**Kick-off: two-axis motion rate table**

Makers of UAV sensors, and the laboratories that calibrate them, need known angles and rates for gyroscopes, accelerometers and small optical units. They want a bench instrument that a technician bolts down, plugs in and loads with the laboratory's own fixtures. We plan 60 a year.

**Motion.** One axis turns endlessly about the vertical. The other tilts the load 100° either way from level. Both run from 0.1 to 100 deg/s, reach full speed within half a second, position to 0.01° and hold rate within 2%.

**Load.** 4 kg, up to 220 x 220 x 90 mm, with its centre of mass at most halfway up and within 30 mm of the table's centre in plan. Fixtures use M5 screws at 25 mm pitch. The load needs at least 12 electrical lines of 1 A that survive endless turning.

**Site.** Heated rooms, 15 to 35 °C. Benches have four M6 holes on a 190 mm circle. Everything that moves must stay within a 600 mm circle and 480 mm above the bench. The instrument weighs at most 18.5 kg, and must survive being lifted by one side with its load on.

**Supply.** Our existing console gives each axis 48 V, 5 A continuous and 9.5 A peak, plus 5 V for sensors. It trips on overspeed, and shorts its motor outputs when power fails. Its two leads end in shell-22 circular plugs with M27 couplings.

**Safety.** A power cut must not let the load drop freely or damage the machine. Each axis must lock at a home position with power off.

**Cost.** Works cost at most €12,000, with at most €20,000 for tooling.

We are a small instrument maker with our own turning, milling, grinding and assembly. Regular suppliers cover sheet metal, castings, forgings, extrusions, plastics, printed parts, coatings, circuit boards and catalogue motion parts.

# The design

**What the load asks of each axis**

1. **Tilt torque: 2.6 N m.** The load 30 mm off centre gives 4 × 9.81 × 0.03 = 1.2 N m. A flat, heavy load lies almost on the table's face, 33 mm below the axis. On edge it adds 1.3 N m, and table and hangers add 0.8. At right angles these make √(1.2² + 2.1²) = 2.4 N m. Full speed in 0.5 s is 3.5 rad/s²; with an inertia below 0.06 kg m² that adds 0.2 N m.

2. **Azimuth torque: 2.7 N m.** About 19 kg turns, load included. Counted as if it all stood 0.2 m out, it needs 19 × 0.2² × 3.5 = 2.7 N m.

**Holding a load over its own axis**

3. **A yoke with two arms.** A single arm would be lighter. But 5.7 kg of table and load would then hang 149 mm outside one bearing pair, a steady 8.3 N m, and any bending of the arm would tilt the table. Two arms share the weight.

4. **The table hangs 33 mm below the tilt axis.** The centre of a uniform 90 mm load then lies only 12 mm above the axis, and the table's own weight works against it. A table on the axis would put that centre 45 mm out.

5. **The axis stands 291 mm above the bench.** The table's lower edge sweeps 133.5 mm and the crossbeam lies 152 mm below the axis, so 18.5 mm stays free, or about 13 mm over the rounded corners by the arms. The largest load's corner sweeps 124 mm.

**Smooth at 0.1 deg/s**

6. **Direct drive on both axes.** A 50:1 strain-wave gear would need a motor of only 0.1 N m. But an error of ±30 arcseconds, twice per input turn, is a rate error of 0.000145 × 100 = 1.5%, most of the 2% allowed. A frameless motor, 115 mm across with a 25 mm stack, gives 4.3 N m rated and 8 N m peak without gear error.

7. **One motor and one encoder type for both axes.** The two torques are nearly equal, so one type serves both and doubles the order to 120 a year, which serves the cost aim.

8. **No rubbing seals.** Narrow gaps and an overlapping flange keep dust out without seal drag.

**Where 0.01° is won or lost**

9. **The left bearings locate, the right ones float.** The encoder ring is 100 mm across and has one read head, so 0.001 mm of side play reads as 0.001/50 rad, or 4 arcseconds of the 36 allowed. The preloaded pair beside it, 35 x 55 x 10 bearings, is therefore clamped. The right pair slides 0.5 mm either way. If table and yoke differ by 20 K, their 298 mm between pairs changes by 23e-6 × 298 × 20 = 0.14 mm.

10. **The axes are squared in two steps.** The yoke's seat, both bores and both hub faces are finished in one holding. The flange under the yoke is lapped at assembly to remove the rest.

**Endless turning with wires inside**

11. **A slip ring stands in the hollow spindle.** The 32 mm capsule fits the 38 mm bore. It has four ways of 10 A and 26 of 2 A; sixteen of the latter serve the load, through a socket on the right arm. The spindle runs in a preloaded pair of 50 x 72 x 12 bearings above the azimuth motor.

12. **Leads have plugs.** The connector panel and the load's socket are wired on the bench, then plugged in.

**Power cuts, stops and pins**

13. **No holding brake.** It would break the mass limit. The console shorts the motor, so the table sinks against it.

14. **Three limits in turn.** Software stops at 100°, switches open at 101.5° and polyurethane buffers meet a lever at 106°. The off-centre load falling through half a turn brings 2 × 1.2 = 2.4 J. A buffer taking 2.5 J in an estimated 6 mm peaks near 830 N; at 66 mm radius that is 55 N m.

15. **A 5 mm pin for each axis.** A spring plunger locks the table level. A captive screw pin locks azimuth at one angle and enters its seat by 4 mm.

**Weight against cost**

16. **The yoke is sand-cast in A356 round a core.** Cut from solid, its 324 x 204 x 309 mm envelope is 55 kg of aluminium. Dies don't pay at 60 a year; a pattern does. Base and side covers are cast too.

17. **The table is 7075 plate, 250 x 250 x 14 mm.** Its 100 threaded holes suit the fixtures. Sixteen pockets beneath save 0.65 kg.

18. **Handles are 8 mm stainless rod.** One may carry (18.5 + 4) × 9.81 = 220 N. At the cover, each leg sees 220 × 45.5 / 2 = 5,000 N mm, or 100 MPa. Sockets 16 mm deep take the bending, so the end screws only retain the legs.

**Making**

- Sand casting: base, yoke and covers. Yoke walls are 4.5 mm, and slim bosses freeze with the walls that feed them. The foundry ages the yoke at about 225 °C for eight hours before any cut is made; unaged, it might move slightly after its finishing cuts.
- Turning: housings, cups, hubs, spindle and shafts. Each motor seat is cut in one chucking with the bore or pilot that centres it; bearing seats on the steel shafts are ground.
- Milling: table, hangers, lever, encoder mount, and the locks' seats, block and bracket.
- Laser cutting: bottom cover, yoke lid, connector plate, slip ring bracket, fork plate and switch plates, all flat, so they need no press tools.
- Bought: motors, encoders, bearings, slip ring, connectors, switches, buffers and plunger.

**Assembly and service**

1. Build the azimuth unit upside down: spindle, bearings, shim, gland, motor, encoder, slip ring.
2. Lower it into the base, fit the panel, plug in and close the bottom.
3. Screw on flange and yoke, lapping the flange until the axes are square.
4. Build each tilt shaft with its bearings in a cup, and push the cups into the arms from outside.
5. Fit the motor on the right, easing the rotor in with three jacking screws; fit lever, stops and encoder on the left.
6. Hang the table, fit the covers, and set the lock seat with its pin home.
7. Tune empty and with 4 kg, then calibrate. The side covers open for service of the tilt drive, and the bottom cover for the azimuth plugs.

**Check against the brief**

- Tilt ±100°, endless azimuth: met; buffers at 106°, about 13 mm free under the table's corners, no stop on azimuth.
- Full speed in 0.5 s: met by calculation, 2.6 and 2.7 N m against 4.3 rated.
- 0.1 to 100 deg/s within 2%, and 0.01°: to be tested.
- Load size and fixtures: met, with 15 mm free at each hanger.
- Load lines: number and current met, 16 of 2 A; the slip ring's life in turns isn't shown, and its maker must state it.
- Bench holes and console plugs: met, with four 6.6 mm holes on 190 mm, shell 22 and M27.
- Room: met, about 520 mm circle and 422 mm height in motion.
- Mass: estimated 18.4 kg, so hardly any margin; to be weighed, and the steel hangers lightened if it is over.
- Lifting by one side: the rod holds by calculation; cover and screws to be proof-loaded before release at 1.5 × 220 = 330 N, as 220 N is the bare weight and a jerk adds to it. The rod then sees 150 MPa, still below the 200 MPa or so at which 304 stainless yields.
- 15 to 35 °C: the float has room; accuracy over that range to be tested.
- Power cut: sinking speed to be worked out from the motor's resistance, then tested with the buffers.
- Power-off locks: met, one home position each.
- Works cost and tooling: not costed; quotes for bought parts, castings and patterns must be added up before release. Shared motors, castings and flat plates serve them.

One trade-off I accept: with power off, the table holds only when pinned level. Three more points stay open. The buffers can't absorb a runaway at peak torque, so the overspeed trip and switches must end it first; the energy left after a trip has to be worked out, and larger buffers fitted if it passes 2.5 J. The floating outer rings may creep round in their greased bore; if a running test shows wear, the cup needs a steel sleeve. The yoke's heads are fed with little margin in casting; the foundry must confirm the feeders or enlarge them.

design.py (build123d, millimetres) builds the pieces and their assembly, and ends with product, the parts list, where each made piece names the folder of its shop programs. Its other words: bodies: what moves as one, the first standing still; joins: how the copies of a body hold; joints: a tree, each at 0 in the pose drawn; after: joints that move first; holds_by: the pair that keeps a setting, or hand, or load; stops: copies that meet at the end of a range; followers: pushed along until they touch; cables: drawn only; order: each copy with the way it comes from, and how far; show: about six seconds of the product at work; stands: false if it is held, hung or bolted down; mounted: what a wall, door or bench holds; carries: the load of its use; yearly: how many are made in a year; spec: the ratings, loads, sizes and flows of such a product; drives: what moves each axis; tools: tool points with their payload; tolerances: datums, sizes and fits that matter, by piece. Part 1 of 4:

FILE: design.py
"""Dual-axis motion rate table: a yoke on an endless azimuth axis, a hanging table on a pitch axis, both direct driven."""
import math

from build123d import *


def polar(radius, angle):
    return (radius * math.cos(math.radians(angle)), radius * math.sin(math.radians(angle)))


def bolt_circle(diameter, count, start=0):
    return [polar(diameter / 2, start + k * 360 / count) for k in range(count)]


def corners(x, y, about=(0, 0)):
    return [(about[0] + i * x, about[1] + j * y) for i, j in ((-1, -1), (1, -1), (1, 1), (-1, 1))]


# ---- Shop standards
PITCH = {2: 0.4, 3: 0.5, 4: 0.7, 5: 0.8, 6: 1}  # ISO metric coarse
CLEAR = {2: 2.4, 3: 3.4, 4: 4.5, 5: 5.5, 6: 6.6}  # ISO 273 medium
COUNTERBORE = {3: 6, 4: 7.5, 5: 9.5}
SUNK_HEAD = 6.72  # ISO 10642 M3
WASHER_T, SMALL_WASHER_T, SPRING_T = 0.8, 0.5, 0.9  # ISO 7089 M4 and M3, DIN 127 B 4
RUN_OUT = 2  # pitches of core hole under a blind thread
FIT, PILOT_FIT, BOND = 0.03, 0.12, 0.05  # play of a seat and of a wide pilot, taken off the shaft; bond line of a stator
LEAD_IN, EDGE = 0.5, 0.3
DOWEL, DOWEL_GRIP = 4, 0.02  # a dowel's tight hole is reamed under
BEARING_GRIP, BEARING_BAND = 0.004, 0.007  # bearing seats are ground to js4, a light press that leaves the matched pairs near their own preload
FLOAT_PLAY, CUP_FIT = 0.02, 0.01  # the floating pair's bore is G6; a locating pair's is H6, and gland or caps clamp its outer rings; a cup in the yoke
SHIM_GAP, NIP = 1, 0.02  # each shim is ground to the gap measured under its gland or cap, 0.4 to 1.1, less the nip of the outer rings
SHIM_T = SHIM_GAP - NIP
STATOR_NIP = 0.04  # spigot and ring are faced to the measured stack and clamp it; the bond only fills the seat
DRAFT, POCKET_DRAFT, CAST_FILLET = 1.1, 1.6, 3  # the walls of base and covers lean by the draft

# ---- Axes. Pieces on the azimuth axis take z from the bench; pieces on the pitch axis take z outward from the yoke's middle
AXIS_Z = 291
TILT, SWING = 14.5, 2.5
TRAVEL, STRIKE = 100, 106  # pitch: software limit and buffers; the limit switches open at 101.5

# ---- Bought units
STATOR_D, STATOR_BORE, STACK, WINDING, STATOR_RIM, SLOTS = 115, 87, 25, 6.5, 2.8, 24
ROTOR_BORE, ROTOR_L, AIR_GAP, POLES = 72, 29, 0.6, 28
ROTOR_OVER = (ROTOR_L - STACK) / 2
STATOR_SEAT, STATOR_PILOT, STATOR_SHOULDER, ROTOR_SHOULDER = STATOR_D + BOND, STATOR_D - PILOT_FIT, 111.4, 78
AZ_BORE, AZ_OD, AZ_WIDE, AZ_INNER, AZ_OUTER = 50, 72, 12, 57.5, 66  # ISO 15 size 71910 and its abutments; a matched pair, back to back
EL_BORE, EL_OD, EL_WIDE, EL_INNER, EL_OUTER = 35, 55, 10, 41, 50  # ISO 15 size 71907 and its abutments; matched pairs, back to back
NUT_PITCH, AZ_NUT, EL_NUT = 1.5, (70, 11), (52, 9)
NUT_SCREW, NUT_SCREW_Z, NUT_SCREW_ANGLE = 5, 6.5, 45
TAB_T, TAB_W, TAB_IN, TAB_ROOT, TAB_OUT, TAB_COUNT = 1.25, 6, 15, 44, 57, 13  # DIN 5406 MB7
KEY, KEY_SUNK, KEY_ROOM, AZ_KEY, EL_KEY = 5, 3, 2.3, 25, 16  # DIN 6885 A, a small section to spare the hollow shafts
SCALE_D, SCALE_BORE, SCALE_H, SCALE_WEB = 100, 80, 10, 4
SCALE_SCREWS = bolt_circle(88, 6, 30)
HEAD_GAP, HEAD_DEEP, HEAD_LONG, HEAD_SINK = 0.8, 16.5, 36, 2
HEAD_R = SCALE_D / 2 + HEAD_GAP + HEAD_DEEP / 2
HEAD_SCREWS = [(HEAD_R, -9), (HEAD_R, 9)]
HEAD_PLUG, HEAD_PLUG_IN, HEAD_PLUG_OUT = (9, 5), 4.5, 7
COUPLER_W, COUPLER_L, COUPLER_H, COUPLER_EAR, COUPLER_MOUTH, COUPLER_GRIP = 18, 22, 8, 2, (15, 5.5), 10
COUPLER_HOLES, PLUG_GRIP = [(-13, 0), (13, 0)], 0.04
SLIP_D, SLIP_L, SLIP_FLANGE, SLIP_LIP, SLIP_CAP, SLIP_SHAFT, SLIP_FLATS, SLIP_TOP = 32, 92, 50, 2, 6, 18, 14, 119
SLIP_SCREWS = bolt_circle(42, 3, 90)
SWITCH_L, SWITCH_H, SWITCH_T, SWITCH_FOOT, SWITCH_PIN_L, SWITCH_PINS = 19.8, 10.2, 6.4, 2.9, 6.4, (-8, 0.8, 8)  # COM, NO, NC
SWITCH_HOLES, SWITCH_BUTTON, SWITCH_HINGE = [(-4.75, 0), (4.75, 0)], -2.5, (-8.6, 7.6)
SWITCH_REACH, SWITCH_LEVER_W, SWITCH_RISE, SWITCH_LIFT, SWITCH_SWING = 16, 3.6, 3.4, 12.5, 10.5
SWITCH_ROLLER, SWITCH_PRESSED = 7.3, 14.35  # the pressed roller: midway between switching at 14.8 and the stop at 14, both 0.8 either way
LUG_W, LUG_T, LUG_TUBE, LUG_BARREL, LUG_END = 8, 1.6, 4.2, 7, 14
POST_HEX, POST_STUD, POST_NECK = 5.5, 6, (2.35, 0.75)
BUFFER_D, BUFFER_H, BUFFER_THREAD, BUFFER_STUD = 20, 20, 6, 10  # takes the 2.5 J of a falling off-centre load in 6 mm, with 55 N m on the shaft

# ---- Base
BASE_D, SEAM_Z, BASE_WALL, LIP_Z, BASE_PILOT = 168, 47, 5, 38, 144
FOOT_D, FOOT_H, FOOT_LOBE_D, FOOT_LOBE_ANGLE = 180, 9, 208, 28
FOOT_HOLES, SPOT_D, SPOT_Z = bolt_circle(190, 4, 45), 12, 8.5
RIB_SPAN, RIB_T, RIB_TOP, RIB_TOE = 17, 4, 33, 101
PANEL_Y, PANEL_W, PANEL_TOP, PANEL_Z = 89.5, 91, 46, 23.5
WINDOW, WINDOW_R = (72, 32), 5
PLATE, PLATE_T, PLATE_SCREWS, PANEL_TAP = (86, 43), 3, corners(39, 17.5), 6.5
SOCKETS, SOCKET_FLANGE, SOCKET_T, SOCKET_HOLE, SOCKET_THREAD, SOCKET_REAR = [(-21, 0), (21, 0)], 32, 2, 23, 27, 9.5
SOCKET_SCREWS = corners(13, 13)
PLATE_TAPS = [(x + u, y + v) for x, y in SOCKETS for u, v in SOCKET_SCREWS]
PLUG_END = 60
BELLY_D, BELLY_T, BELLY_RECESS, BELLY_PLAY, BELLY_TAP, BELLY_ANGLES = 165, 2, 2.5, 0.6, 7.5, (30, 150, 210, 330)
BELLY_SCREWS = [polar(77.5, a) for a in BELLY_ANGLES]
RING_SCREWS, RING_DOWEL = bolt_circle(153, 8), [polar(77.5, 112.5)]

# ---- Azimuth drive
SPINDLE_END, SCALE_Z, SLEEVE_Z, STACK_TOP, CEILING_Z, BEARING_Z, SPACER = 16, 27, 32, 65, 73, 74, 4
BEARING_TOP = BEARING_Z + 2 * AZ_WIDE + SPACER
SPINDLE_BORE, SPINDLE_FLANGE, SPINDLE_NECK, SPINDLE_TOP, AZ_KEY_Z = 38, 80, 106.5, 113, 52
RELIEF_W, RELIEF_DEEP = 2, 0.3
SPINDLE_SCREWS, SPINDLE_DOWEL = bolt_circle(66, 8, 22.5), [polar(33, 270)]
RING_TOP, RING_DOME, RING_SLEEVE, GUTTER_D, GUTTER_Z = 69, 124, 129, 161, 53
LEAD_ANGLE, LEAD_NOTCH, LEAD_SLOT_R = 45, (8, 7), 58
GLAND_D, GLAND_Z, GLAND_SCREWS, GLAND_TAP = STATOR_BORE - 1, 68.5, bolt_circle(78, 6, 30), 7  # it comes out through the stator
HUB_FLANGE, SCALE_PILOT = 94, 2.5
DISC_D, DISC_BORE, DISC_SCREWS, DISC_TAP, AZ_HEAD_ANGLE = 142, 103, bolt_circle(122, 6), 6.5, 330
POSTS, POST_H, SPIDER_T, SHELF_D, SPIDER_ARM = bolt_circle(133, 3, 30), 12, 3, 122, 9
SPIDER_Z = SCALE_Z - POST_H - SPIDER_T
SHELF_NOTCH, SHELF_NOTCH_D = polar(68, 306), 28  # a finger's way to the read head's plug
SHELF_SOCKET_R, SHELF_SOCKETS = 44, ((90, 180), (195, 180), (345, 0))  # place and turn: azimuth motor, the slip ring's power ways, its signal ways
FORK, FORK_T, FORK_Y, FORK_SCREWS = (26, 34), 2, 8, [(-7, 20), (7, 20)]
CROWN_HOLE = 28  # passes the plugs on the slip ring's leads
EARTH_ANGLE = 205
BASE_EARTH, YOKE_EARTH = [polar(66.5, EARTH_ANGLE)], [(0, -21)]

# ---- Lobed flange and azimuth lock
FLANGE_Z, FLANGE_TOP, FLANGE_D, FLANGE_ROOT, LOBES, LOBE_W, LOBE_BLEND = 66, 78, 200, 183, 8, 34, 7
HAT_TOP, YOKE_PILOT = 119, 160
YOKE_SCREWS, YOKE_SINK, YOKE_DOWEL = bolt_circle(186, LOBES), 5.5, [(12, 92)]
LOCK_R, LOCK_PIN, LOCK_THREAD, LOCK_PITCH, LOCK_TRAVEL, LOCK_LEAD_IN = 95, 5, 8, 1, 4.5, 1  # pin and hole find each other from 2 mm aside
AZ_SEAT, AZ_SEAT_H, AZ_SEAT_BEVEL, AZ_SEAT_SINK, AZ_SEAT_TAP = (29, 14), 15, 0.8, 6, 8
AZ_SEAT_Y = AZ_SEAT[1] / 2 - FLANGE_D / 2
AZ_SEAT_SCREWS = [(-10, AZ_SEAT_Y), (10, AZ_SEAT_Y)]
BLOCK_X, BLOCK_OUT, BLOCK_W, BLOCK_Z, BLOCK_TOP, BLOCK_STEP = 81.8, 101.5, AZ_SEAT[0], 39.5, 50.5, 3  # block and seat line up by their sides
BLOCK_SCREWS, BLOCK_SINK, BLOCK_TAP = [(-9, 43.8), (9, 43.8)], 3.2, 11.5
KNOB_D, KNOB_Z, KNOB_H, KNOB_HEX, PIN_TIP, PIN_NOSE, PIN_NECK = 19, 25, 4, 13, BLOCK_TOP, 4, 6
PIN_CHAMFER = 1  # the thread's end stays clear of the seat's mouth, and the pin stops on its shoulder
DOG_D, DOG_L, DOG_WALL, DOG_Z = 2, 10, 0.4, 41.3  # a spring pin stands in the lock pin's neck, and stops it when it is free
PELLET_D, PELLET_L, PELLET_GRIP, PELLET_Z = 2.5, 3, 0.09, 44.3  # drags in the thread, so that the pin stays where it is left

# ---- Yoke
ARM_IN, ARM_OUT, HALF_DEPTH, HEAD_D, BEAM_Z, DECK_Z, CROOK_R, BULGE_D, BULGE_BLEND, NECK_BLEND = 131, 162, 81, 192, 83, 139, 22, 204, 10, 12
FOOT_BLEND = 3
YOKE_WALL, RIM, RIM_DEEP, HUB_D, HUB_FACE, WEB_TOP, WEB_T = 4.5, 9, 7, 116, 155, 149, 4.5
LID_D, LID_T, LID_PLAY, HATCH_D, HATCH_RING, LID_SCREWS = 152, 3, 0.8, 132, 10, bolt_circle(142, 6)
ARM_FOOT = BEAM_Z - AXIS_Z
YOKE_FLOOR, HUB_TAP, BOSS_TAP, BRACKET_TAP, PORT_PLAY, PORT_CORNER = BEAM_Z + YOKE_WALL - FLANGE_TOP, 10.5, 7, 8.5, 0.8, 2.2
BOSS_D, CLIP_BOSS_D, BOSS_L = 6.5, 9, 46  # slim enough to freeze with the wall that feeds them
BOARD, BOARD_T, BOARD_Y = (76, 44), 1.6, -112
BOARD_HOLES = corners(33, 17)
BOARD_SCREWS = [(x, y + BOARD_Y) for x, y in BOARD_HOLES]
HEADERS = {"J1": (8, 0, -15), "J2": (6, 17, 15), "J3": (2, -20, 15), "J4": (2, -5, 15)}  # JST XH: ways, place
ARM_SOCKETS = [(0, -118), (-42, -124)]  # pitch motor, payload lines
COUPLER_SCREWS = [(x + u, y + v) for x, y in ARM_SOCKETS for u, v in COUPLER_HOLES]
CLIP_SCREW, CLIP_REACH, CLIP_CABLE, CLIP_T, CLIP_TOP = [(-10, -150)], 10.5, 5, 1.2, 2.6
PORT_X, PORT_Z, PORT_FLANGE, PORT_SINK, PORT_WINDOW = 146.5, 203.5, (8.6, 34.6), 1.5, (7, 23)  # micro-D, 31 ways
PORT_HOLES, PORT_T, PORT_SHELL, JACK_HEX, JACK_STUD, JACK_TAP = [(0, -14.2), (0, 14.2)], 2, 4, 3.2, 5, 3

# ---- Side covers and handles
COVER_FLANGE, COVER_WALL, DRUM_D, BOX_HALF, BOX_FOOT, BOX_CHAMFER, BOX_ROUND, DRUM_ROUND = 4, 3.2, 175, 72, 87, 16, 5, 3
LEFT_ENDS, RIGHT_ENDS = (208, 206), (223, 202)  # outer face of the drum, of the box
COVER_MARGIN, COVER_TAP, COVER_ROUND = 4.2, 8.5, 0.8
COVER_SCREWS = [polar(HEAD_D / 2 - COVER_MARGIN, a) for a in range(-15, 196, 42)] + [(s * (HALF_DEPTH - COVER_MARGIN), y) for s in (-1, 1) for y in (-92, -143, -194)]
HANDLE_D, HANDLE_SPAN, HANDLE_RISE, HANDLE_BEND = 8, 110, 45.5, 16  # cold-drawn rod; one handle bears the machine and its load
HANDLE_FOOT, FERRULE_D, FERRULE_WALL = 11.5, 9, 0.4
HANDLE_BOSS, HANDLE_SOCKET, HANDLE_PLAY, HANDLE_TAP = 20, 16, 0.1, 10  # the sockets take the bending, the screws only keep the legs in
HANDLE_SLOT, HANDLE_CLEAR, HANDLE_LEAD_IN = 0.8, 4.8, 1  # under the ferrules, both sockets are slots along the span of the bent rod; screw holes to ISO 273 coarse
HANDLE_RIB, HANDLE_RIB_T, HANDLE_RIB_H = 36, 4, 16
HANDLE_Y = 167 - AXIS_Z
HANDLE_HOLES = [(-HANDLE_SPAN / 2, HANDLE_Y), (HANDLE_SPAN / 2, HANDLE_Y)]

# ---- Pitch drive
CUP_D, CUP_RECESS, CAP_SEAT, CUP_FLANGE, CUP_WAIST, CUP_SINK = 96, 84, 136, 144, (83, 139, 150), 4.5
CUP_SCREWS, CUP_TAPS, CAP_SCREWS = bolt_circle(106, 6), bolt_circle(134, 6), bolt_circle(74, 6, 30)
CAP_D, CAP_T, CAP_SPIGOT, FLOAT_SPIGOT, CAP_TAP = 83.5, 4.5, 3, 2.5, 7.5  # the left pair locates the axis at the encoder, the right pair floats between short spigots
EL_BEARING, SHIM_SEAT = CAP_SEAT + CAP_SPIGOT, ARM_OUT - SHIM_GAP  # the shim lies under the outer cap, so the pair's width doesn't shift the table
SHAFT_FACE, SHAFT_BORE, SHAFT_STEP, SHAFT_TAP, SHAFT_DOWEL_DEEP, HUB_Z, EL_STACK = 135, 16, 153, 9.5, 8, 168, 170
MOTOR_NUT, MOTOR_END, MOTOR_BORE = 202, 215, 24  # the nut stands clear of the windings, and the hub is on shaft and key before the magnets reach the stack
HUB_HOLLOW, HUB_HOLLOW_DEEP, JACKING = (46, 65), 26, bolt_circle(55, 3, 60)  # three M5 screws let the rotor in against its pull, and lift it out
HOUSING_D, HOUSING_FLANGE, HOUSING_FOOT = 123, 150, 5
LEVER_T, LEVER_W, LEVER_R, CAM_R, CAM_BASE, CAM_ANGLE, CAM_RAMP = 17, 12, 76, 36, 29, 49, 18
LEVER_NUT, KEY_BACK = HUB_Z + LEVER_T, EL_KEY / 2 + 0.5
SHAFT_END, NOSE_D, NOSE_BORE, NOSE_L, NOSE_SCREWS, NOSE_TAP = 198, 32, 17, 2, bolt_circle(24, 4, 45), 6.5  # the encoder has the shaft's end to itself, out of the way of a blow
EL_SCALE, DISH_BORE, DISH_D, DISH_T, DISH_FLANGE_T = 191, 60, 66, 3.5, 5
MOUNT_IN, MOUNT_OUT, BUFFER_R, ROLLER_ANGLE, PEDESTAL, CHEEK, CHEEK_BLEND = 43, 72, 66, 153, (12, 25), (12, 18), 7
BUFFER_Z = HUB_Z + LEVER_T / 2
MOUNT_SCREWS, MOUNT_SINK, CHEEK_TOP, PEDESTAL_TAP = CUP_TAPS[4:], 2.5, BUFFER_Z + BUFFER_D / 2, 7
MOUNT_DOWELS = [polar(66, 252), polar(66, 288)]  # a blow on a buffer can't shift the read head
MOUNT_SLOT, MOUNT_SLOT_PLAY = 1, 0.02  # the second dowel stands in a slot that points at the first
SLIDE, SLIDE_AT, SLIDE_T, SLIDE_SCREWS, SLIDE_SET = (29, 19), (4.5, -0.5), 4, [(14.5, -4.5), (14.5, 3.5)], 1  # each switch is slid to its switching point, 1 mm either way

# ---- Table, hangers and pitch lock
TABLE, TABLE_T, DROP, GRID, GRID_COUNT, TABLE_CORNER, TABLE_BEVEL = 250, 14, 33, 25, 10, 3, 0.8
GRID_HOLES = [((i - (GRID_COUNT - 1) / 2) * GRID, (j - (GRID_COUNT - 1) / 2) * GRID) for j in range(GRID_COUNT) for i in range(GRID_COUNT)]
POCKET, POCKET_DEEP, POCKET_R, POCKET_COUNT = 46, 7, 6.5, 4
HANGER_D, HANGER_IN, HANGER_OUT, HANGER_SINK, HANGER_PILOT = 73, 125.1, 130.1, 6.2, 138
TOE_IN, TOE_T, TOE_L, TOE_BACK, TOE_BLEND, TOE_LINE, TOE_SINK = 114, 7, 110, 12, 8, 119.5, 4.5
TOE_SCREWS = [k * GRID for k in range(-2, 3)]
TOE_DOWEL, TABLE_DOWEL_DEEP, TABLE_DOWEL_PLAY = GRID / 2, 7, 0.02  # one a side: the floating bearings take up the span
HANGER_SCREWS, HANGER_DOWEL = bolt_circle(26, 6), [polar(13, 270)]
HUB_CAP_D, HUB_CAP_T = 36, 2
HUB_CAP_ROOM = 0.2  # the cap can be pushed so far past flush, for its barbs to spring out
HUB_CAP_STEM, HUB_CAP_BORE, HUB_CAP_BARB, HUB_CAP_SLOT = 10, 7, 0.45, (3, 10)  # four fingers snap behind the hanger
PLUNGER_Y, PLUNGER_Z, PLUNGER_NOSE, PLUNGER_THREAD, PLUNGER_TRAVEL = -91.5, 231.5, 130, 10, 6
BRACKET_X, BRACKET_W, BRACKET_EYE, BRACKET_T, BRACKET_FOOT, BRACKET_SINK, BRACKET_CORNER = -132, 21, 11.5, 6, (211, 222), 3, 3
BRACKET_SCREWS = [(-137.5, 216.4), (-147.5, 216.4)]
BRACKET_PAD = ((-155, 209), (-ARM_IN, 236))  # the arm is faced here, true to the pitch bores, and left bare
EL_SEAT, EL_SEAT_H, EL_SEAT_FACE, EL_SEAT_SINK, EL_SEAT_TAP = (15, 22), 21, 129, 7, 7.5  # its screws are tightened with the pin home
EL_SEAT_SCREWS = [(-120, PLUNGER_Y - 7), (-120, PLUNGER_Y + 7)]
MASS_D, MASS_H, MASS_STACK, MASS_SINK, PAPER, PAPER_T = 68, 35, 3, 5.5, (84, 80), 0.3
MASSES = [(2.5 * GRID, -2.5 * GRID), (-2.5 * GRID, 2.5 * GRID)]

# ---- Frames
BASE = Rot(0, 0, SWING)
PANEL = Plane.XZ.offset(PANEL_Y).location * Pos(0, PANEL_Z)
FRONT = Plane.XZ.offset(HALF_DEPTH).location
RIGHT = Plane((0, 0, AXIS_Z), x_dir=(0, 1, 0), z_dir=(1, 0, 0)).location
LEFT = Plane((0, 0, AXIS_Z), x_dir=(0, -1, 0), z_dir=(-1, 0, 0)).location
SIDES, SHAFTS = (RIGHT, LEFT), (RIGHT * Rot(0, 0, TILT), LEFT * Rot(0, 0, -TILT))
TOP = Location((0, 0, AXIS_Z), (TILT, 0, 0)) * Pos(0, 0, -DROP)
FLIP = Rot(180, 0, 0)
UP, DOWN = (Align.CENTER, Align.CENTER, Align.MIN), (Align.CENTER, Align.CENTER, Align.MAX)
NUT_LOCK = Rot(0, 0, NUT_SCREW_ANGLE) * Pos(AZ_NUT[0] / 2, 0, NUT_SCREW_Z) * Rot(0, 90, 0)
PELLET = Pos(LOCK_THREAD / 2, 0, PELLET_Z) * Rot(0, 90, 0)
AZ_HEAD, EL_HEAD = Rot(0, 0, AZ_HEAD_ANGLE), Rot(0, 0, 270)
DOG = Pos(BLOCK_X, 0, DOG_Z) * Rot(0, -90, 0)
SHELF = [Rot(0, 0, angle) * Pos(SHELF_SOCKET_R, 0, SPIDER_Z) * Rot(0, 0, spin) * FLIP for angle, spin in SHELF_SOCKETS]
SWITCH_Z = HUB_Z + SLIDE_T
SWITCHES = [Rot(0, 0, s * ROLLER_ANGLE) * Pos(s * SWITCH_ROLLER, CAM_R + SWITCH_PRESSED, SWITCH_Z + SWITCH_T / 2) * Rot(0, 0, 180) * Rot(0, 90 - 90 * s, 0) for s in (1, -1)]
BUFFERS = [Rot(0, 0, s * STRIKE) * Pos(-s * (LEVER_W / 2 + BUFFER_H), BUFFER_R, BUFFER_Z) * Rot(0, 90 * s, 0) for s in (1, -1)]


def over(points, z=0, frame=Location()):
    """Places on a face that looks along +z."""
    return [frame * Pos(x, y, z) for x, y in points]


def under(points, z=0, frame=Location()):
    """Places on a face that looks along -z."""
    return [place * FLIP for place in over(points, z, frame)]


def flat(places):
    return [(place.position.X, place.position.Y) for place in places]


AZ_HEAD_SCREWS, EL_HEAD_SCREWS = flat(over(HEAD_SCREWS, 0, AZ_HEAD)), flat(over(HEAD_SCREWS, 0, EL_HEAD))
SWITCH_SCREWS, SLIDE_TAPS = ([point for switch in SWITCHES for point in flat(over(holes, 0, switch))] for holes in (SWITCH_HOLES, SLIDE_SCREWS))
SHELF_TAPS = [point for socket in SHELF for point in flat(over(COUPLER_HOLES, 0, socket))]
TABLE_SCREWS = [(s * TOE_LINE, y) for s in (1, -1) for y in TOE_SCREWS]
TABLE_DOWELS = [(s * TOE_LINE, s * TOE_DOWEL) for s in (1, -1)]
TOE, TOE_TAPS, TOE_PINS = Plane.ZX.offset(-DROP - TABLE_T).location, [(TOE_LINE, x) for x in TOE_SCREWS], [(TOE_LINE, TOE_DOWEL)]
EL_SEAT_PIN = under([(PLUNGER_Y, PLUNGER_Z - AXIS_Z + DROP)], -EL_SEAT_FACE, Plane.YZ.location)
PORT = FRONT * Pos(PORT_X, PORT_Z, -PORT_SINK)


# ---- Features
def outline(section):
    """A turned piece's half section, given as (diameter, z, chamfer), as points (radius, z)."""
    nodes, points = [Vector(node[0] / 2, node[1]) for node in section], []
    for k, node in enumerate(section):
        ways = [(nodes[(k + side) % len(nodes)] - nodes[k]).normalized() for side in (-1, 1)]
        points += [nodes[k] + way * node[2] for way in ways] if len(node) > 2 else [nodes[k]]
    return [(point.X, point.Y) for point in points]


def turn(section, mode=Mode.ADD):
    with BuildSketch(Plane.XZ) as half:
        with BuildLine():
            Polyline(*outline(section), close=True)
        make_face()
    revolve(half.sketch, Axis.Z, mode=mode)


def ring(bore, outer, z0, z1, edge=EDGE):
    return [(bore, z0, edge), (outer, z0, edge), (outer, z1, edge), (bore, z1, edge)]


def drilled(places, d, depth):
    with Locations(*places):
        Cylinder(d / 2, depth, align=DOWN, mode=Mode.SUBTRACT)


def tapped(places, m, depth, blind=True):
    drilled(places, m, depth)
    if blind:
        drilled(places, round(m - PITCH[m], 1), depth + RUN_OUT * PITCH[m])


def counterbored(places, m, sink, depth):
    drilled(places, COUNTERBORE[m], sink)
    drilled(places, CLEAR[m], depth)


def countersunk(places, depth):
    drilled(places, CLEAR[3], depth)
    with Locations(*places):
        Cone(CLEAR[3] / 2, SUNK_HEAD / 2, (SUNK_HEAD - CLEAR[3]) / 2, align=DOWN, mode=Mode.SUBTRACT)


def bevelled(places, d, size):
    """The chamfer at the mouth of a hole."""
    with Locations(*places):
        Cone(d / 2, d / 2 + size, size, align=DOWN, mode=Mode.SUBTRACT)


def keyway(bore, z0, z1):
    with Locations((0, 0, z0)):
        Box(bore / 2 + KEY_ROOM, KEY, z1 - z0, align=(Align.MIN, Align.CENTER, Align.MIN), mode=Mode.SUBTRACT)


def key_seat(shaft, z, length):
    with BuildSketch(Plane.YZ.offset(shaft / 2 - KEY_SUNK)) as slot:
        with Locations((0, z)):
            SlotOverall(length, KEY, rotation=90)
    extrude(slot.sketch, KEY, mode=Mode.SUBTRACT)


def lean(height, angle=DRAFT):
    return height * math.tan(math.radians(angle))


def lobed(root, tip, half_angle, count, start, blend, nose):
    """A disc with lobes whose flanks slope out to the root circle."""
    with BuildSketch() as plan:
        with PolarLocations(0, count, start):
            Polygon((0, 0), polar(root / 2 - 2, -half_angle - 4), polar(tip / 2, -half_angle), (tip, 0), polar(tip / 2, half_angle), polar(root / 2 - 2, half_angle + 4), align=None)
        Circle(tip / 2 - 0.01, mode=Mode.INTERSECT)
        Circle(root / 2)
        fillet([v for v in plan.vertices() if Vector(v).length < root / 2 + 0.01 and abs(v.Y) > 0.01], blend)
        fillet([v for v in plan.vertices() if Vector(v).length > tip / 2 - 0.1 and abs(v.Y) > 0.01], nose)
    return plan.sketch


def keyhole(head_d, half, foot, sag=0):
    """An arm seen along the pitch axis: a round head on a straight leg."""
    with BuildSketch() as plan:
        Circle(head_d / 2)
        Polygon((-half, 0), (-half, foot + sag), (0, foot), (half, foot + sag), (half, 0), align=None)
    return plan.sketch


# ---- Base
def base_casting():
    """The base with every face that stays as cast."""
    root = BASE_D + 2 * lean(SEAM_Z - FOOT_H)
    with BuildPart() as rib:
        wide, slim = RIB_T / 2, RIB_T / 2 - lean(RIB_TOP - FOOT_H)
        for z, half in ((FOOT_H - 1, wide), (RIB_TOP, slim)):
            with BuildSketch(Plane.XY.offset(z)):
                Polygon((81, -half - 4), (88, -half), (RIB_TOE + 1, -half), (RIB_TOE + 1, half), (88, half), (81, half + 4), align=None)
        loft(ruled=True)
        split(bisect_by=Plane((RIB_TOE, 0, FOOT_H), z_dir=(RIB_TOP - FOOT_H, 0, RIB_TOE - BASE_D / 2 - 1)), keep=Keep.BOTTOM)
    with BuildPart() as base:
        extrude(lobed(FOOT_D, FOOT_LOBE_D, FOOT_LOBE_ANGLE / 2, 4, 45, 3, 2), FOOT_H, taper=POCKET_DRAFT)
        turn([(0, FOOT_H), (root + 3, FOOT_H), (root, FOOT_H + 1.5), (BASE_D, SEAM_Z), (0, SEAM_Z)])
        with PolarLocations(0, 4, 45), Locations((0, -RIB_SPAN / 2), (0, RIB_SPAN / 2)):
            add(rib.part)
        with BuildSketch(Plane.XZ.offset(PANEL_Y)) as panel:
            Trapezoid(PANEL_W + lean(PANEL_TOP), PANEL_TOP, 90 - DRAFT, align=(Align.CENTER, Align.MIN))
            fillet(panel.vertices().group_by(Axis.Y)[-1], CAST_FILLET)
        extrude(amount=-30)
        split(bisect_by=Plane.XZ.offset(PANEL_Y), keep=Keep.BOTTOM)
        room = BASE_D - 2 * BASE_WALL
        turn([(0, 0), (room + 2 * lean(LIP_Z, POCKET_DRAFT), 0), (room, LIP_Z, CAST_FILLET), (BASE_PILOT, LIP_Z), (BASE_PILOT, SEAM_Z - LEAD_IN), (BASE_PILOT + 2 * LEAD_IN, SEAM_Z), (0, SEAM_Z)], Mode.SUBTRACT)
        with BuildSketch() as boss:  # for the bottom cover
            Polygon((73.8, -3), (81, -9), (81, 9), (73.8, 3), align=None)
            fillet(boss.vertices().group_by(Axis.X)[0], CAST_FILLET)
        lug = extrude(amount=LIP_Z + 1, taper=-POCKET_DRAFT, mode=Mode.PRIVATE)
        with Locations(*[Rot(0, 0, angle) for angle in BELLY_ANGLES]):
            add(lug)
    return base.part


def make_base():
    with BuildPart() as base:
        add(base_casting())
        drilled(under([(0, 0)]), BELLY_D + BELLY_PLAY, BELLY_RECESS)
        tapped(under(BELLY_SCREWS, BELLY_RECESS), 3, BELLY_TAP)
        tapped(over(RING_SCREWS, SEAM_Z), 4, SEAM_Z - LIP_Z + CAST_FILLET, blind=False)
        drilled(over(RING_DOWEL, SEAM_Z), DOWEL - DOWEL_GRIP, SEAM_Z - LIP_Z + CAST_FILLET)
        drilled(over(FOOT_HOLES, FOOT_H + 1), SPOT_D, FOOT_H + 1 - SPOT_Z)
        drilled(over(FOOT_HOLES, FOOT_H), CLEAR[6], FOOT_H)
        with BuildSketch(Plane(PANEL)):
            RectangleRounded(*WINDOW, WINDOW_R)
        extrude(amount=-30, mode=Mode.SUBTRACT)
        tapped(over(PLATE_SCREWS, 0, PANEL), 3, PANEL_TAP)
        with Locations((BLOCK_X, 0, BLOCK_Z)):  # seat of the lock block
            Box(5, 2 * BLOCK_W, 10, align=(Align.MIN, Align.CENTER, Align.MIN), mode=Mode.SUBTRACT)
        tapped(over(BLOCK_SCREWS, BLOCK_X, Plane.YZ.location), 3, BLOCK_TAP, blind=False)
    return base.part


def make_bottom_cover():
    with BuildPart() as cover:
        Cylinder(BELLY_D / 2, BELLY_T, align=UP)
        countersunk(under(BELLY_SCREWS), BELLY_T)
    return cover.part


def make_connector_plate():
    with BuildPart() as plate:
        with BuildSketch():
            RectangleRounded(*PLATE, 2.5)
        extrude(amount=PLATE_T)
        drilled(over(SOCKETS, PLATE_T), SOCKET_HOLE, PLATE_T)
        tapped(over(PLATE_TAPS, PLATE_T), 3, PLATE_T, blind=False)
        countersunk(over(PLATE_SCREWS, PLATE_T), PLATE_T)
    return plate.part


def make_lock_block():
    with BuildPart() as block:
        with Locations((BLOCK_X, 0, BLOCK_Z)):
            Box(BLOCK_OUT - BLOCK_X, BLOCK_W, BLOCK_TOP - BLOCK_Z, align=(Align.MIN, Align.CENTER, Align.MIN))
        chamfer(block.edges().filter_by(Axis.Z).group_by(Axis.X)[-1], LEAD_IN)
        with Locations((BLOCK_X, 0, SEAM_Z - LEAD_IN)):  # clears the upper ring
            Box(2 * BLOCK_STEP, BLOCK_W, BLOCK_TOP, align=UP, mode=Mode.SUBTRACT)
        tapped(over([(LOCK_R, 0)], BLOCK_TOP), LOCK_THREAD, BLOCK_TOP - BLOCK_Z, blind=False)
        drilled([DOG], DOG_D, LOCK_R - BLOCK_X)
        counterbored(over(BLOCK_SCREWS, BLOCK_OUT, Plane.YZ.location), 3, BLOCK_SINK, BLOCK_OUT - BLOCK_X)
    return block.part


PIN_SHOULDER, PIN_COLLAR = BLOCK_Z - LOCK_TRAVEL, DOG_Z + DOG_D / 2
LOCK_PIN_SECTION = [(0, KNOB_Z), (KNOB_D, KNOB_Z, LEAD_IN), (KNOB_D, KNOB_Z + KNOB_H, LEAD_IN), (15, KNOB_Z + KNOB_H), (15, PIN_SHOULDER, 1), (PIN_NECK, PIN_SHOULDER),
                    (PIN_NECK, PIN_COLLAR), (LOCK_THREAD, PIN_COLLAR), (LOCK_THREAD, PIN_TIP - PIN_NOSE, PIN_CHAMFER), (LOCK_PIN - FIT, PIN_TIP - PIN_NOSE), (LOCK_PIN - FIT, PIN_TIP, LOCK_LEAD_IN), (0, PIN_TIP)]


def make_lock_pin():
    with BuildPart() as pin:
        turn(LOCK_PIN_SECTION)
        with BuildSketch(Plane.XY.offset(KNOB_Z + KNOB_H)):
            Circle(KNOB_D / 2)
            RegularPolygon(KNOB_HEX / 2, 6, major_radius=False, mode=Mode.SUBTRACT)
        extrude(amount=PIN_SHOULDER - KNOB_Z - KNOB_H, mode=Mode.SUBTRACT)
        drilled([PELLET], PELLET_D - PELLET_GRIP, PELLET_L)
    return pin.part


# ---- Azimuth drive
UPPER_RING_SECTION = [
    (STATOR_SEAT, SLEEVE_Z, LEAD_IN), (RING_SLEEVE, SLEEVE_Z, EDGE), (RING_SLEEVE, SEAM_Z - 4), (BASE_PILOT - PILOT_FIT, SEAM_Z - 4, LEAD_IN), (BASE_PILOT - PILOT_FIT, SEAM_Z),
    (BASE_D, SEAM_Z, LEAD_IN), (BASE_D, RING_TOP, LEAD_IN), (RING_DOME, RING_TOP), (RING_DOME, CEILING_Z + 5, 2), (92, CEILING_Z + 5), (92, CEILING_Z + 8), (82, CEILING_Z + 13),
    (82, BEARING_TOP + 3, LEAD_IN), (AZ_OUTER, BEARING_TOP + 3, EDGE), (AZ_OUTER, BEARING_TOP), (AZ_OD, BEARING_TOP), (AZ_OD, CEILING_Z, LEAD_IN),
    (STATOR_SHOULDER, CEILING_Z), (STATOR_SHOULDER, STACK_TOP, EDGE), (STATOR_SEAT, STACK_TOP)]


def make_upper_ring():
    with BuildPart() as housing:
        turn(UPPER_RING_SECTION)
        turn([(RING_DOME, GUTTER_Z), (GUTTER_D, GUTTER_Z), (GUTTER_D, RING_TOP), (RING_DOME, RING_TOP)], Mode.SUBTRACT)
        drilled(over(RING_SCREWS, GUTTER_Z), CLEAR[4], GUTTER_Z - SEAM_Z)
        drilled(over(RING_DOWEL, GUTTER_Z), DOWEL, GUTTER_Z - SEAM_Z)
        tapped(under(GLAND_SCREWS, CEILING_Z), 3, GLAND_TAP)
        tapped(under(DISC_SCREWS, SLEEVE_Z), 3, DISC_TAP)
        with Locations(Rot(0, 0, LEAD_ANGLE) * Pos(STATOR_D / 2 + 3, 0, SLEEVE_Z)):  # way out for the motor's lead
            Box(12, *LEAD_NOTCH, align=UP, mode=Mode.SUBTRACT)
    return housing.part


GLAND_TOP = CEILING_Z - SHIM_T
GLAND_SECTION = [(AZ_INNER + 1, GLAND_Z, EDGE), (GLAND_D, GLAND_Z, EDGE), (GLAND_D, GLAND_TOP, EDGE), (AZ_OD - 0.1, GLAND_TOP), (AZ_OD - 0.1, BEARING_Z + NIP, EDGE), (AZ_OUTER, BEARING_Z + NIP),
                 (AZ_OUTER, CEILING_Z), (AZ_INNER + 1, CEILING_Z, EDGE)]


def make_gland():
    with BuildPart() as gland:
        turn(GLAND_SECTION)
        countersunk(under(GLAND_SCREWS, GLAND_Z), GLAND_TOP - GLAND_Z)
    return gland.part


def shim_ring(bore, outer, screws):
    with BuildPart() as shim:
        Cylinder(outer / 2 - EDGE, SHIM_T, align=UP)
        drilled(over([(0, 0)], SHIM_T), bore + 0.2, SHIM_T)
        drilled(over(screws, SHIM_T), CLEAR[3], SHIM_T)
    return shim.part


def make_gland_shim():
    return shim_ring(AZ_OD, GLAND_D, GLAND_SCREWS)


INNER_SPACER_SECTION = ring(AZ_BORE + 0.1, AZ_INNER, 0, SPACER)
OUTER_SPACER_SECTION = ring(AZ_OUTER, AZ_OD - 0.1, 0, SPACER)
SHAFT_SPACER_SECTION = ring(EL_BORE + 0.1, EL_INNER, EL_BEARING + 2 * EL_WIDE, HUB_Z)
STATOR_RING_SECTION = ring(STATOR_SHOULDER, STATOR_PILOT, ARM_OUT, EL_STACK + STATOR_NIP)


def make_turned(section):
    with BuildPart() as piece:
        turn(section)
    return piece.part


def make_inner_spacer():
    return make_turned(INNER_SPACER_SECTION)


def make_outer_spacer():
    return make_turned(OUTER_SPACER_SECTION)


SPINDLE_SECTION = [
    (SPINDLE_BORE, SPINDLE_END, LEAD_IN), (AZ_BORE, SPINDLE_END, 1), (AZ_BORE, SCALE_Z), (AZ_BORE - FIT, SCALE_Z), (AZ_BORE - FIT, BEARING_Z), (AZ_BORE + BEARING_GRIP, BEARING_Z),
    (AZ_BORE + BEARING_GRIP, BEARING_TOP - RELIEF_W), (AZ_BORE - 2 * RELIEF_DEEP, BEARING_TOP - RELIEF_W), (AZ_BORE - 2 * RELIEF_DEEP, BEARING_TOP), (AZ_INNER, BEARING_TOP, EDGE), (AZ_INNER, SPINDLE_NECK),
    (SPINDLE_FLANGE - PILOT_FIT, SPINDLE_NECK, EDGE), (SPINDLE_FLANGE - PILOT_FIT, SPINDLE_TOP, LEAD_IN), (SPINDLE_BORE, SPINDLE_TOP, LEAD_IN)]


def make_spindle():
    with BuildPart() as spindle:
        turn(SPINDLE_SECTION)
        key_seat(AZ_BORE, AZ_KEY_Z, AZ_KEY)
        tapped(over(SPINDLE_SCREWS, SPINDLE_TOP), 5, SPINDLE_TOP - SPINDLE_NECK, blind=False)
        drilled(over(SPINDLE_DOWEL, SPINDLE_TOP), DOWEL - DOWEL_GRIP, SPINDLE_TOP - SPINDLE_NECK)
    return spindle.part


AZ_ROTOR_Z = STACK_TOP - STACK - ROTOR_OVER
AZIMUTH_HUB_SECTION = [
    (AZ_NUT[0] + 2, SCALE_Z - SCALE_PILOT, EDGE), (SCALE_BORE - FIT, SCALE_Z - SCALE_PILOT, LEAD_IN), (SCALE_BORE - FIT, SCALE_Z), (HUB_FLANGE, SCALE_Z, EDGE), (HUB_FLANGE, SLEEVE_Z, EDGE),
    (ROTOR_SHOULDER, SLEEVE_Z), (ROTOR_SHOULDER, AZ_ROTOR_Z, EDGE), (ROTOR_BORE - FIT, AZ_ROTOR_Z), (ROTOR_BORE - FIT, AZ_ROTOR_Z + ROTOR_L, LEAD_IN), (AZ_INNER, AZ_ROTOR_Z + ROTOR_L),
    (AZ_INNER, BEARING_Z, EDGE), (AZ_BORE, BEARING_Z, LEAD_IN), (AZ_BORE, SCALE_Z, LEAD_IN), (AZ_NUT[0] + 2, SCALE_Z)]


def make_azimuth_hub():
    with BuildPart() as hub:
        turn(AZIMUTH_HUB_SECTION)
        keyway(AZ_BORE, SCALE_Z, BEARING_Z)
        tapped(under(SCALE_SCREWS, SCALE_Z), 3, SLEEVE_Z - SCALE_Z, blind=False)
    return hub.part


DISC_SPIGOT = STACK_TOP - STACK + STATOR_NIP
ENCODER_DISC_SECTION = [(DISC_BORE, SCALE_Z, EDGE), (DISC_D, SCALE_Z, EDGE), (DISC_D, SLEEVE_Z, EDGE), (STATOR_PILOT, SLEEVE_Z), (STATOR_PILOT, DISC_SPIGOT, EDGE), (STATOR_SHOULDER, DISC_SPIGOT, EDGE),
                        (STATOR_SHOULDER, SLEEVE_Z), (DISC_BORE, SLEEVE_Z, EDGE)]


def lead_slot():
    """The motor's lead lies in it while the unit passes the base's lip."""
    with BuildSketch() as slot:
        SlotCenterPoint(polar(DISC_D / 2 - 4, LEAD_ANGLE), polar(LEAD_SLOT_R, LEAD_ANGLE), LEAD_NOTCH[0])
    return slot.sketch


def make_encoder_disc():  # its spigot clamps the stator
    with BuildPart() as disc:
        turn(ENCODER_DISC_SECTION)
        extrude(lead_slot(), STACK_TOP, mode=Mode.SUBTRACT)
        countersunk(under(DISC_SCREWS, SCALE_Z), SLEEVE_Z - SCALE_Z)
        tapped(under(POSTS + AZ_HEAD_SCREWS, SCALE_Z), 3, SLEEVE_Z - SCALE_Z, blind=False)
        tapped(under(BASE_EARTH, SCALE_Z), 4, SLEEVE_Z - SCALE_Z, blind=False)
    return disc.part


def make_slip_ring_bracket():  # a shelf that carries the sockets, and keeps their leads from the encoder ring
    with BuildPart() as bracket:
        with BuildSketch() as plan:
            Circle(SHELF_D / 2)
            for post in POSTS:
                SlotCenterPoint((post[0] / 2, post[1] / 2), post, SPIDER_ARM)
            with Locations(SHELF_NOTCH):
                Circle(SHELF_NOTCH_D / 2, mode=Mode.SUBTRACT)
            fillet([v for v in plan.vertices() if abs(Vector(v).length - SHELF_D / 2) < 0.01 and abs(v.Y) > 0.01], 4)
            Circle(SLIP_D / 2 + 0.2, mode=Mode.SUBTRACT)
        extrude(amount=SPIDER_T)
        drilled(over(POSTS, SPIDER_T), CLEAR[3], SPIDER_T)
        tapped(over(SLIP_SCREWS + SHELF_TAPS, SPIDER_T), 3, SPIDER_T, blind=False)
    return bracket.part


def make_fork_plate():
    with BuildPart() as fork:
        with BuildSketch() as plan:
            with Locations((0, FORK_Y)):
                Rectangle(*FORK)
            with Locations((0, -2)):
                Rectangle(SLIP_FLATS + 0.4, SLIP_SHAFT + 8, mode=Mode.SUBTRACT)
            fillet(plan.vertices(), 2)
        extrude(amount=FORK_T)
        drilled(over(FORK_SCREWS, FORK_T), CLEAR[3], FORK_T)
    return fork.part


LOBED_FLANGE_SECTION = [
    (BASE_D + 2, FLANGE_Z, LEAD_IN), (FLANGE_D, FLANGE_Z), (FLANGE_D, FLANGE_TOP), (YOKE_PILOT - PILOT_FIT, FLANGE_TOP), (YOKE_PILOT - PILOT_FIT, FLANGE_TOP + 2.5, LEAD_IN), (141, FLANGE_TOP + 2.5),
    (96, 103), (96, HAT_TOP, 2), (CROWN_HOLE, HAT_TOP, LEAD_IN), (CROWN_HOLE, SPINDLE_TOP, LEAD_IN), (SPINDLE_FLANGE, SPINDLE_TOP), (SPINDLE_FLANGE, SPINDLE_TOP - 3, LEAD_IN),
    (87, SPINDLE_TOP - 3), (87, 101), (RING_DOME + 5, 80), (RING_DOME + 5, RING_TOP + 3, 1), (BASE_D + 2, RING_TOP + 3)]


def flange_plan():
    return lobed(FLANGE_ROOT, FLANGE_D, math.degrees(math.asin(LOBE_W / FLANGE_D)), LOBES, 0, LOBE_BLEND, 3)


def make_lobed_flange():
    with BuildPart() as flange:
        turn(LOBED_FLANGE_SECTION)  # its crown stands inside the yoke
        extrude(flange_plan(), HAT_TOP, mode=Mode.INTERSECT)
        counterbored(under(YOKE_SCREWS, FLANGE_Z), 5, YOKE_SINK, FLANGE_TOP - FLANGE_Z)
        drilled(under(YOKE_DOWEL, FLANGE_Z), DOWEL, FLANGE_TOP - FLANGE_Z)
        tapped(under(AZ_SEAT_SCREWS, FLANGE_Z), 3, AZ_SEAT_TAP)
        drilled(over(SPINDLE_SCREWS, HAT_TOP), CLEAR[5], HAT_TOP - SPINDLE_TOP)
        drilled(over(SPINDLE_DOWEL, HAT_TOP), DOWEL, HAT_TOP - SPINDLE_TOP)
        tapped(over(FORK_SCREWS, HAT_TOP), 3, HAT_TOP - SPINDLE_TOP, blind=False)
        tapped(over(YOKE_EARTH, HAT_TOP), 4, HAT_TOP - SPINDLE_TOP, blind=False)
    return flange.part


def make_azimuth_seat():
    with BuildPart() as seat:
        with Locations((0, AZ_SEAT_Y, FLANGE_Z)):
            Box(*AZ_SEAT, AZ_SEAT_H, align=DOWN)
        chamfer(seat.edges().filter_by(Axis.Z), AZ_SEAT_BEVEL)
        chamfer(seat.edges().filter_by(Plane.XY), AZ_SEAT_BEVEL)
        counterbored(under(AZ_SEAT_SCREWS, FLANGE_Z - AZ_SEAT_H), 3, AZ_SEAT_SINK, AZ_SEAT_H)
        drilled(under([(0, -LOCK_R)], FLANGE_Z - AZ_SEAT_H), LOCK_PIN, AZ_SEAT_H)
        bevelled(under([(0, -LOCK_R)], FLANGE_Z - AZ_SEAT_H), LOCK_PIN, LOCK_LEAD_IN)
    return seat.part


# ---- Yoke
def crook(inner, outer, bottom, deck, radius, top):
    """The U seen from the front."""
    with BuildSketch() as plan:
        Polygon((-outer, bottom), (outer, bottom), (outer, top), (inner, top), (inner, deck), (-inner, deck), (-inner, top), (-outer, top), align=None)
        fillet(plan.vertices().group_by(Axis.Y)[1], radius)
    return plan.sketch


def beam_plan(half_length):
    with BuildSketch() as plan:
        Rectangle(2 * half_length, 2 * HALF_DEPTH)
        Circle(BULGE_D / 2)
        fillet([v for v in plan.vertices() if abs(v.X) < BULGE_D / 2], BULGE_BLEND)
    return plan.sketch


def beam(half_length, top):
    """The crossbeam; the blend of its lower edges runs out in the round seat."""
    with BuildPart() as body:
        extrude(Pos(0, 0, BEAM_Z) * beam_plan(half_length), top - BEAM_Z)
        fillet([e for e in body.edges().group_by(Axis.Z)[0] if abs(e.center().X) < half_length - 1], FOOT_BLEND)
        with Locations((0, 0, FLANGE_TOP)):
            Cylinder(BULGE_D / 2, top - FLANGE_TOP, align=UP)
    return body.part


def arm_plan(stock=0):
    """The outline that an arm and its cover share."""
    with BuildSketch() as plan:
        add(keyhole(HEAD_D + 2 * stock, HALF_DEPTH + stock, ARM_FOOT - stock))
        fillet([v for v in plan.vertices() if -HEAD_D / 2 < v.Y < -1], NECK_BLEND)
        fillet(plan.vertices().group_by(Axis.Y)[0], FOOT_BLEND + stock)
    return plan.sketch

def arm_mouth(sag=0):
    """Its rim carries the cover's screws; the beam's floor runs out at its own thickness, and freezes evenly."""
    return keyhole(HEAD_D - 2 * RIM, HALF_DEPTH - RIM, ARM_FOOT + YOKE_WALL - sag, sag)


def yoke_room(stock=0):
    """The cored inside of beam and arms, less hubs, webs and bosses."""
    inner, outer = ARM_IN + YOKE_WALL, ARM_OUT - RIM_DEEP
    with BuildPart() as legs:
        extrude(Plane.XZ * crook(inner, outer, BEAM_Z + YOKE_WALL, DECK_Z - YOKE_WALL, CROOK_R + YOKE_WALL, AXIS_Z - 30), HALF_DEPTH - YOKE_WALL, both=True)
        fillet(legs.edges().group_by(Axis.Y)[0] + legs.edges().group_by(Axis.Y)[-1], CAST_FILLET)
    with BuildPart() as head:
        with Locations((0, 0, inner)):
            Cylinder(HEAD_D / 2 - YOKE_WALL, outer - inner, align=UP)
        fillet(head.edges().filter_by(GeomType.CIRCLE), CAST_FILLET + 1)
    with BuildPart() as hub:
        turn([(0, ARM_IN), (HUB_D + 2 * CAST_FILLET, ARM_IN), (HUB_D + 2 * CAST_FILLET, inner), (HUB_D, inner + CAST_FILLET), (HUB_D, HUB_FACE + stock), (0, HUB_FACE + stock)])
        with Locations((0, 0, WEB_TOP)), PolarLocations(HEAD_D / 2 - 20, 6, 30):
            Box(44, WEB_T, WEB_TOP - ARM_IN, align=DOWN)
    with BuildPart() as room:
        add(legs.part)
        with Locations(*SIDES):
            add(head.part)
        for side in SIDES:
            extrude(side * Pos(0, 0, outer - 5) * arm_mouth(), RIM + 5)
        turn([(0, BEAM_Z + YOKE_WALL), (BULGE_D - 2 * YOKE_WALL, BEAM_Z + YOKE_WALL, 1.5), (BULGE_D - 2 * YOKE_WALL, DECK_Z - YOKE_WALL, 2), (0, DECK_Z - YOKE_WALL)])
        turn([(0, DECK_Z - HATCH_RING), (LID_D, DECK_Z - HATCH_RING), (LID_D + 14, DECK_Z - YOKE_WALL + 1), (0, DECK_Z - YOKE_WALL + 1)], Mode.SUBTRACT)
        with Locations(*SIDES):
            add(hub.part, mode=Mode.SUBTRACT)
        for d, left, right in ((BOSS_D, BOARD_SCREWS, COUPLER_SCREWS), (CLIP_BOSS_D, CLIP_SCREW, CLIP_SCREW)):
            with Locations(*over(left, HUB_FACE + stock, LEFT), *over(right, HUB_FACE + stock, RIGHT)):
                Cone(d / 2 + lean(BOSS_L, POCKET_DRAFT), d / 2, BOSS_L, align=DOWN, mode=Mode.SUBTRACT)
        with Locations((-(ARM_IN + ARM_OUT) / 2, -HALF_DEPTH, BRACKET_SCREWS[0][1])):  # pad behind the plunger's bracket
            Box(ARM_OUT - ARM_IN, 2 * RIM - 1, 12, mode=Mode.SUBTRACT)
    return room.part


def make_yoke():  # after all milling, its seat, both bores and both hub faces are finished in one holding
    with BuildPart() as yoke:
        add(beam(ARM_OUT, DECK_Z))
        extrude(Plane.XZ * crook(ARM_IN, ARM_OUT, BEAM_Z + FOOT_BLEND, DECK_Z, CROOK_R, AXIS_Z), HALF_DEPTH, both=True)
        for side in SIDES:
            extrude(side * Pos(0, 0, ARM_IN) * arm_plan(), ARM_OUT - ARM_IN)
        add(yoke_room(), mode=Mode.SUBTRACT)
        drilled(over([(0, 0)], DECK_Z), LID_D + LID_PLAY, LID_T)
        drilled(over([(0, 0)], DECK_Z), HATCH_D, HATCH_RING)
        tapped(over(LID_SCREWS, DECK_Z), 3, HATCH_RING, blind=False)
        turn([(0, FLANGE_TOP), (YOKE_PILOT + 2 * LEAD_IN, FLANGE_TOP), (YOKE_PILOT, FLANGE_TOP + LEAD_IN), (YOKE_PILOT, FLANGE_TOP + YOKE_FLOOR), (0, FLANGE_TOP + YOKE_FLOOR)], Mode.SUBTRACT)
        tapped(under(YOKE_SCREWS, FLANGE_TOP), 5, YOKE_FLOOR + 1, blind=False)
        drilled(under(YOKE_DOWEL, FLANGE_TOP), DOWEL - DOWEL_GRIP, YOKE_FLOOR + 1)
        for side, bosses in ((RIGHT, COUPLER_SCREWS), (LEFT, BOARD_SCREWS)):
            drilled(over([(0, 0)], HUB_FACE, side), CUP_D, HUB_FACE - ARM_IN)
            bevelled(over([(0, 0)], HUB_FACE, side), CUP_D, LEAD_IN)
            tapped(over(CUP_SCREWS, HUB_FACE, side), 4, HUB_TAP)
            tapped(over(COVER_SCREWS, ARM_OUT, side), 3, COVER_TAP)
            tapped(over(bosses, HUB_FACE, side), 3, BOSS_TAP)
            tapped(over(CLIP_SCREW, HUB_FACE, side), 4, BOSS_TAP)
        tapped(over(BRACKET_SCREWS, 0, FRONT), 4, BRACKET_TAP)
        with BuildSketch(Plane(PORT)):
            RectangleRounded(PORT_FLANGE[0] + PORT_PLAY, PORT_FLANGE[1] + PORT_PLAY, PORT_CORNER)
        extrude(amount=PORT_SINK, mode=Mode.SUBTRACT)
        with BuildSketch(Plane(PORT)):
            RectangleRounded(*PORT_WINDOW, PORT_CORNER)
        extrude(amount=-YOKE_WALL, mode=Mode.SUBTRACT)
        tapped(over(PORT_HOLES, 0, PORT), 2, YOKE_WALL, blind=False)
    return yoke.part


def make_lid():
    with BuildPart() as lid:
        Cylinder(LID_D / 2, LID_T, align=UP)
        countersunk(over(LID_SCREWS, LID_T), LID_T)
    return lid.part


def cover_body(ends, wall, root):
    """Drum and box of a side cover from z = root outward; with a wall, the room inside them."""
    drum_end, box_end = (end - wall for end in ends)
    draft, face = (POCKET_DRAFT if wall else DRAFT), ARM_OUT + COVER_FLANGE
    grow = lean(face - root, draft) - wall
    foot, top = BOX_FOOT - AXIS_Z - grow, -30
    with BuildPart() as box:
        with BuildSketch(Plane.XY.offset(root)):
            with Locations((0, (foot + top) / 2)):
                Rectangle(2 * (BOX_HALF + grow), top - foot)
        extrude(amount=box_end - root, taper=draft)
        chamfer(box.edges().group_by(Axis.Z)[-1].sort_by(Axis.Y)[0], BOX_CHAMFER - 0.6 * wall)
        fillet([e for e in box.edges() if e.center().Z > root + 0.01 and e.center().Y < top - 5], BOX_ROUND - wall / 1.6)
    with BuildPart() as drum:
        with Locations((0, 0, root)):
            Cone(DRUM_D / 2 + grow, DRUM_D / 2 + grow - lean(drum_end - root, draft), drum_end - root, align=UP)
        fillet(drum.edges().group_by(Axis.Z)[-1], DRUM_ROUND)
    with BuildPart() as body:
        add(box.part)
        add(drum.part)
    return body.part


def handle_bosses(ends, stock=0, mode=Mode.ADD):
    """Each with a rib up and down the cover, and a web to its side.."""
    root, crest = ends[1] - COVER_WALL + LEAD_IN, ends[1] - HANDLE_RIB_H
    for x, y in HANDLE_HOLES:
        with Locations((x, y, ends[1] - HANDLE_BOSS - stock)):
            Cone(7, 8.5, HANDLE_BOSS + stock - 1, align=UP, mode=mode)
        with BuildSketch(Plane.YZ.offset(x)) as rib:
            Polygon((y - HANDLE_RIB, root), (y - HANDLE_D, crest), (y + HANDLE_D, crest), (y + HANDLE_RIB, root), align=None)
        extrude(rib.sketch, HANDLE_RIB_T / 2, both=True, mode=mode)
        with Locations((x, y, crest)):
            Box(BOX_HALF - COVER_WALL + LEAD_IN - abs(x), HANDLE_RIB_T, root - crest, align=(Align.MIN if x > 0 else Align.MAX, Align.CENTER, Align.MIN), mode=mode)


def cover_flange():
    with BuildPart() as flange:
        extrude(Pos(0, 0, ARM_OUT) * arm_plan(), COVER_FLANGE)
        fillet(flange.edges().group_by(Axis.Z)[-1], COVER_ROUND)
    return flange.part


def handle_sockets():
    with BuildSketch() as sockets:
        with Locations(*HANDLE_HOLES):
            SlotCenterToCenter(HANDLE_SLOT, HANDLE_D + HANDLE_PLAY)
    return sockets.sketch


def side_cover(ends):
    with BuildPart() as cover:
        add(cover_flange())
        chamfer(cover.edges().group_by(Axis.Z)[0], LEAD_IN)
        add(cover_body(ends, 0, ARM_OUT + 1))
        add(cover_body(ends, COVER_WALL, ARM_OUT - 1), mode=Mode.SUBTRACT)
        handle_bosses(ends)
        extrude(Pos(0, 0, ends[1]) * handle_sockets(), -HANDLE_SOCKET, mode=Mode.SUBTRACT)
        drilled(over(HANDLE_HOLES, ends[1]), HANDLE_CLEAR, HANDLE_BOSS)
        countersunk(over(COVER_SCREWS, ARM_OUT + COVER_FLANGE), COVER_FLANGE)
    return cover.part


def make_left_cover():
    return side_cover(LEFT_ENDS)


def make_right_cover():
    return side_cover(RIGHT_ENDS)


def make_handle():
    half = HANDLE_SPAN / 2
    with BuildPart() as handle:
        with BuildLine(Plane.XZ):
            FilletPolyline((-half, -HANDLE_SOCKET), (-half, HANDLE_RISE), (half, HANDLE_RISE), (half, -HANDLE_SOCKET), radius=HANDLE_BEND)
        with BuildSketch(Plane.XY.offset(-HANDLE_SOCKET)):
            with Locations((-half, 0)):
                Circle(HANDLE_D / 2)
        sweep()
        chamfer(handle.edges().group_by(Axis.Z)[0], HANDLE_LEAD_IN)
        tapped(under([(-half, 0), (half, 0)], -HANDLE_SOCKET), 4, HANDLE_TAP)
    return handle.part


def make_handle_foot():  # a ferrule on the leg
    with BuildPart() as ferrule:
        Cylinder(FERRULE_D / 2, HANDLE_FOOT, align=UP)
        drilled(over([(0, 0)], HANDLE_FOOT), FERRULE_D - 2 * FERRULE_WALL, HANDLE_FOOT)
    return ferrule.part


# ---- Pitch drive
BEARING_CUP, FLOATING_CUP = (EL_OD, SHIM_SEAT, MOUNT_SCREWS, MOUNT_DOWELS), (EL_OD + FLOAT_PLAY, ARM_OUT, CUP_TAPS, [])  # bore, its outer mouth, tapped holes, dowels


def cup_section(bore, mouth):
    seat = CUP_D - CUP_FIT
    shim_recess = [(CUP_RECESS, ARM_OUT, EDGE), (CUP_RECESS, mouth)] if mouth < ARM_OUT else []
    return [(CUP_RECESS, ARM_IN, LEAD_IN), (seat, ARM_IN, LEAD_IN), (seat, CUP_WAIST[1]), CUP_WAIST[:2], CUP_WAIST[::2], (seat, CUP_WAIST[2]), (seat, HUB_FACE),
            (CUP_FLANGE - PILOT_FIT, HUB_FACE, EDGE), (CUP_FLANGE - PILOT_FIT, ARM_OUT, LEAD_IN), *shim_recess, (bore, mouth, LEAD_IN), (bore, CAP_SEAT, LEAD_IN), (CUP_RECESS, CAP_SEAT)]


def pitch_cup(bore, mouth, taps, dowels):
    with BuildPart() as cup:
        turn(cup_section(bore, mouth))
        counterbored(over(CUP_SCREWS, ARM_OUT), 4, CUP_SINK, ARM_OUT - HUB_FACE)
        tapped(over(taps, ARM_OUT), 4, ARM_OUT - HUB_FACE, blind=False)
        tapped(over(CAP_SCREWS, mouth) + under(CAP_SCREWS, CAP_SEAT), 3, CAP_TAP)
        if dowels:
            drilled(over(dowels, ARM_OUT), DOWEL - DOWEL_GRIP, ARM_OUT - HUB_FACE)
    return cup.part


def make_bearing_cup():
    return pitch_cup(*BEARING_CUP)


def make_floating_cup():  # its bore is greased, and the right pair slides in it
    return pitch_cup(*FLOATING_CUP)


def cap_section(spigot):
    return [(EL_INNER + 1, CAP_T, LEAD_IN), (EL_INNER + 1, 0, EDGE), (EL_OUTER, 0), (EL_OUTER, -spigot), (EL_OD - 0.1, -spigot, LEAD_IN), (EL_OD - 0.1, 0), (CAP_D, 0, EDGE), (CAP_D, CAP_T, LEAD_IN)]
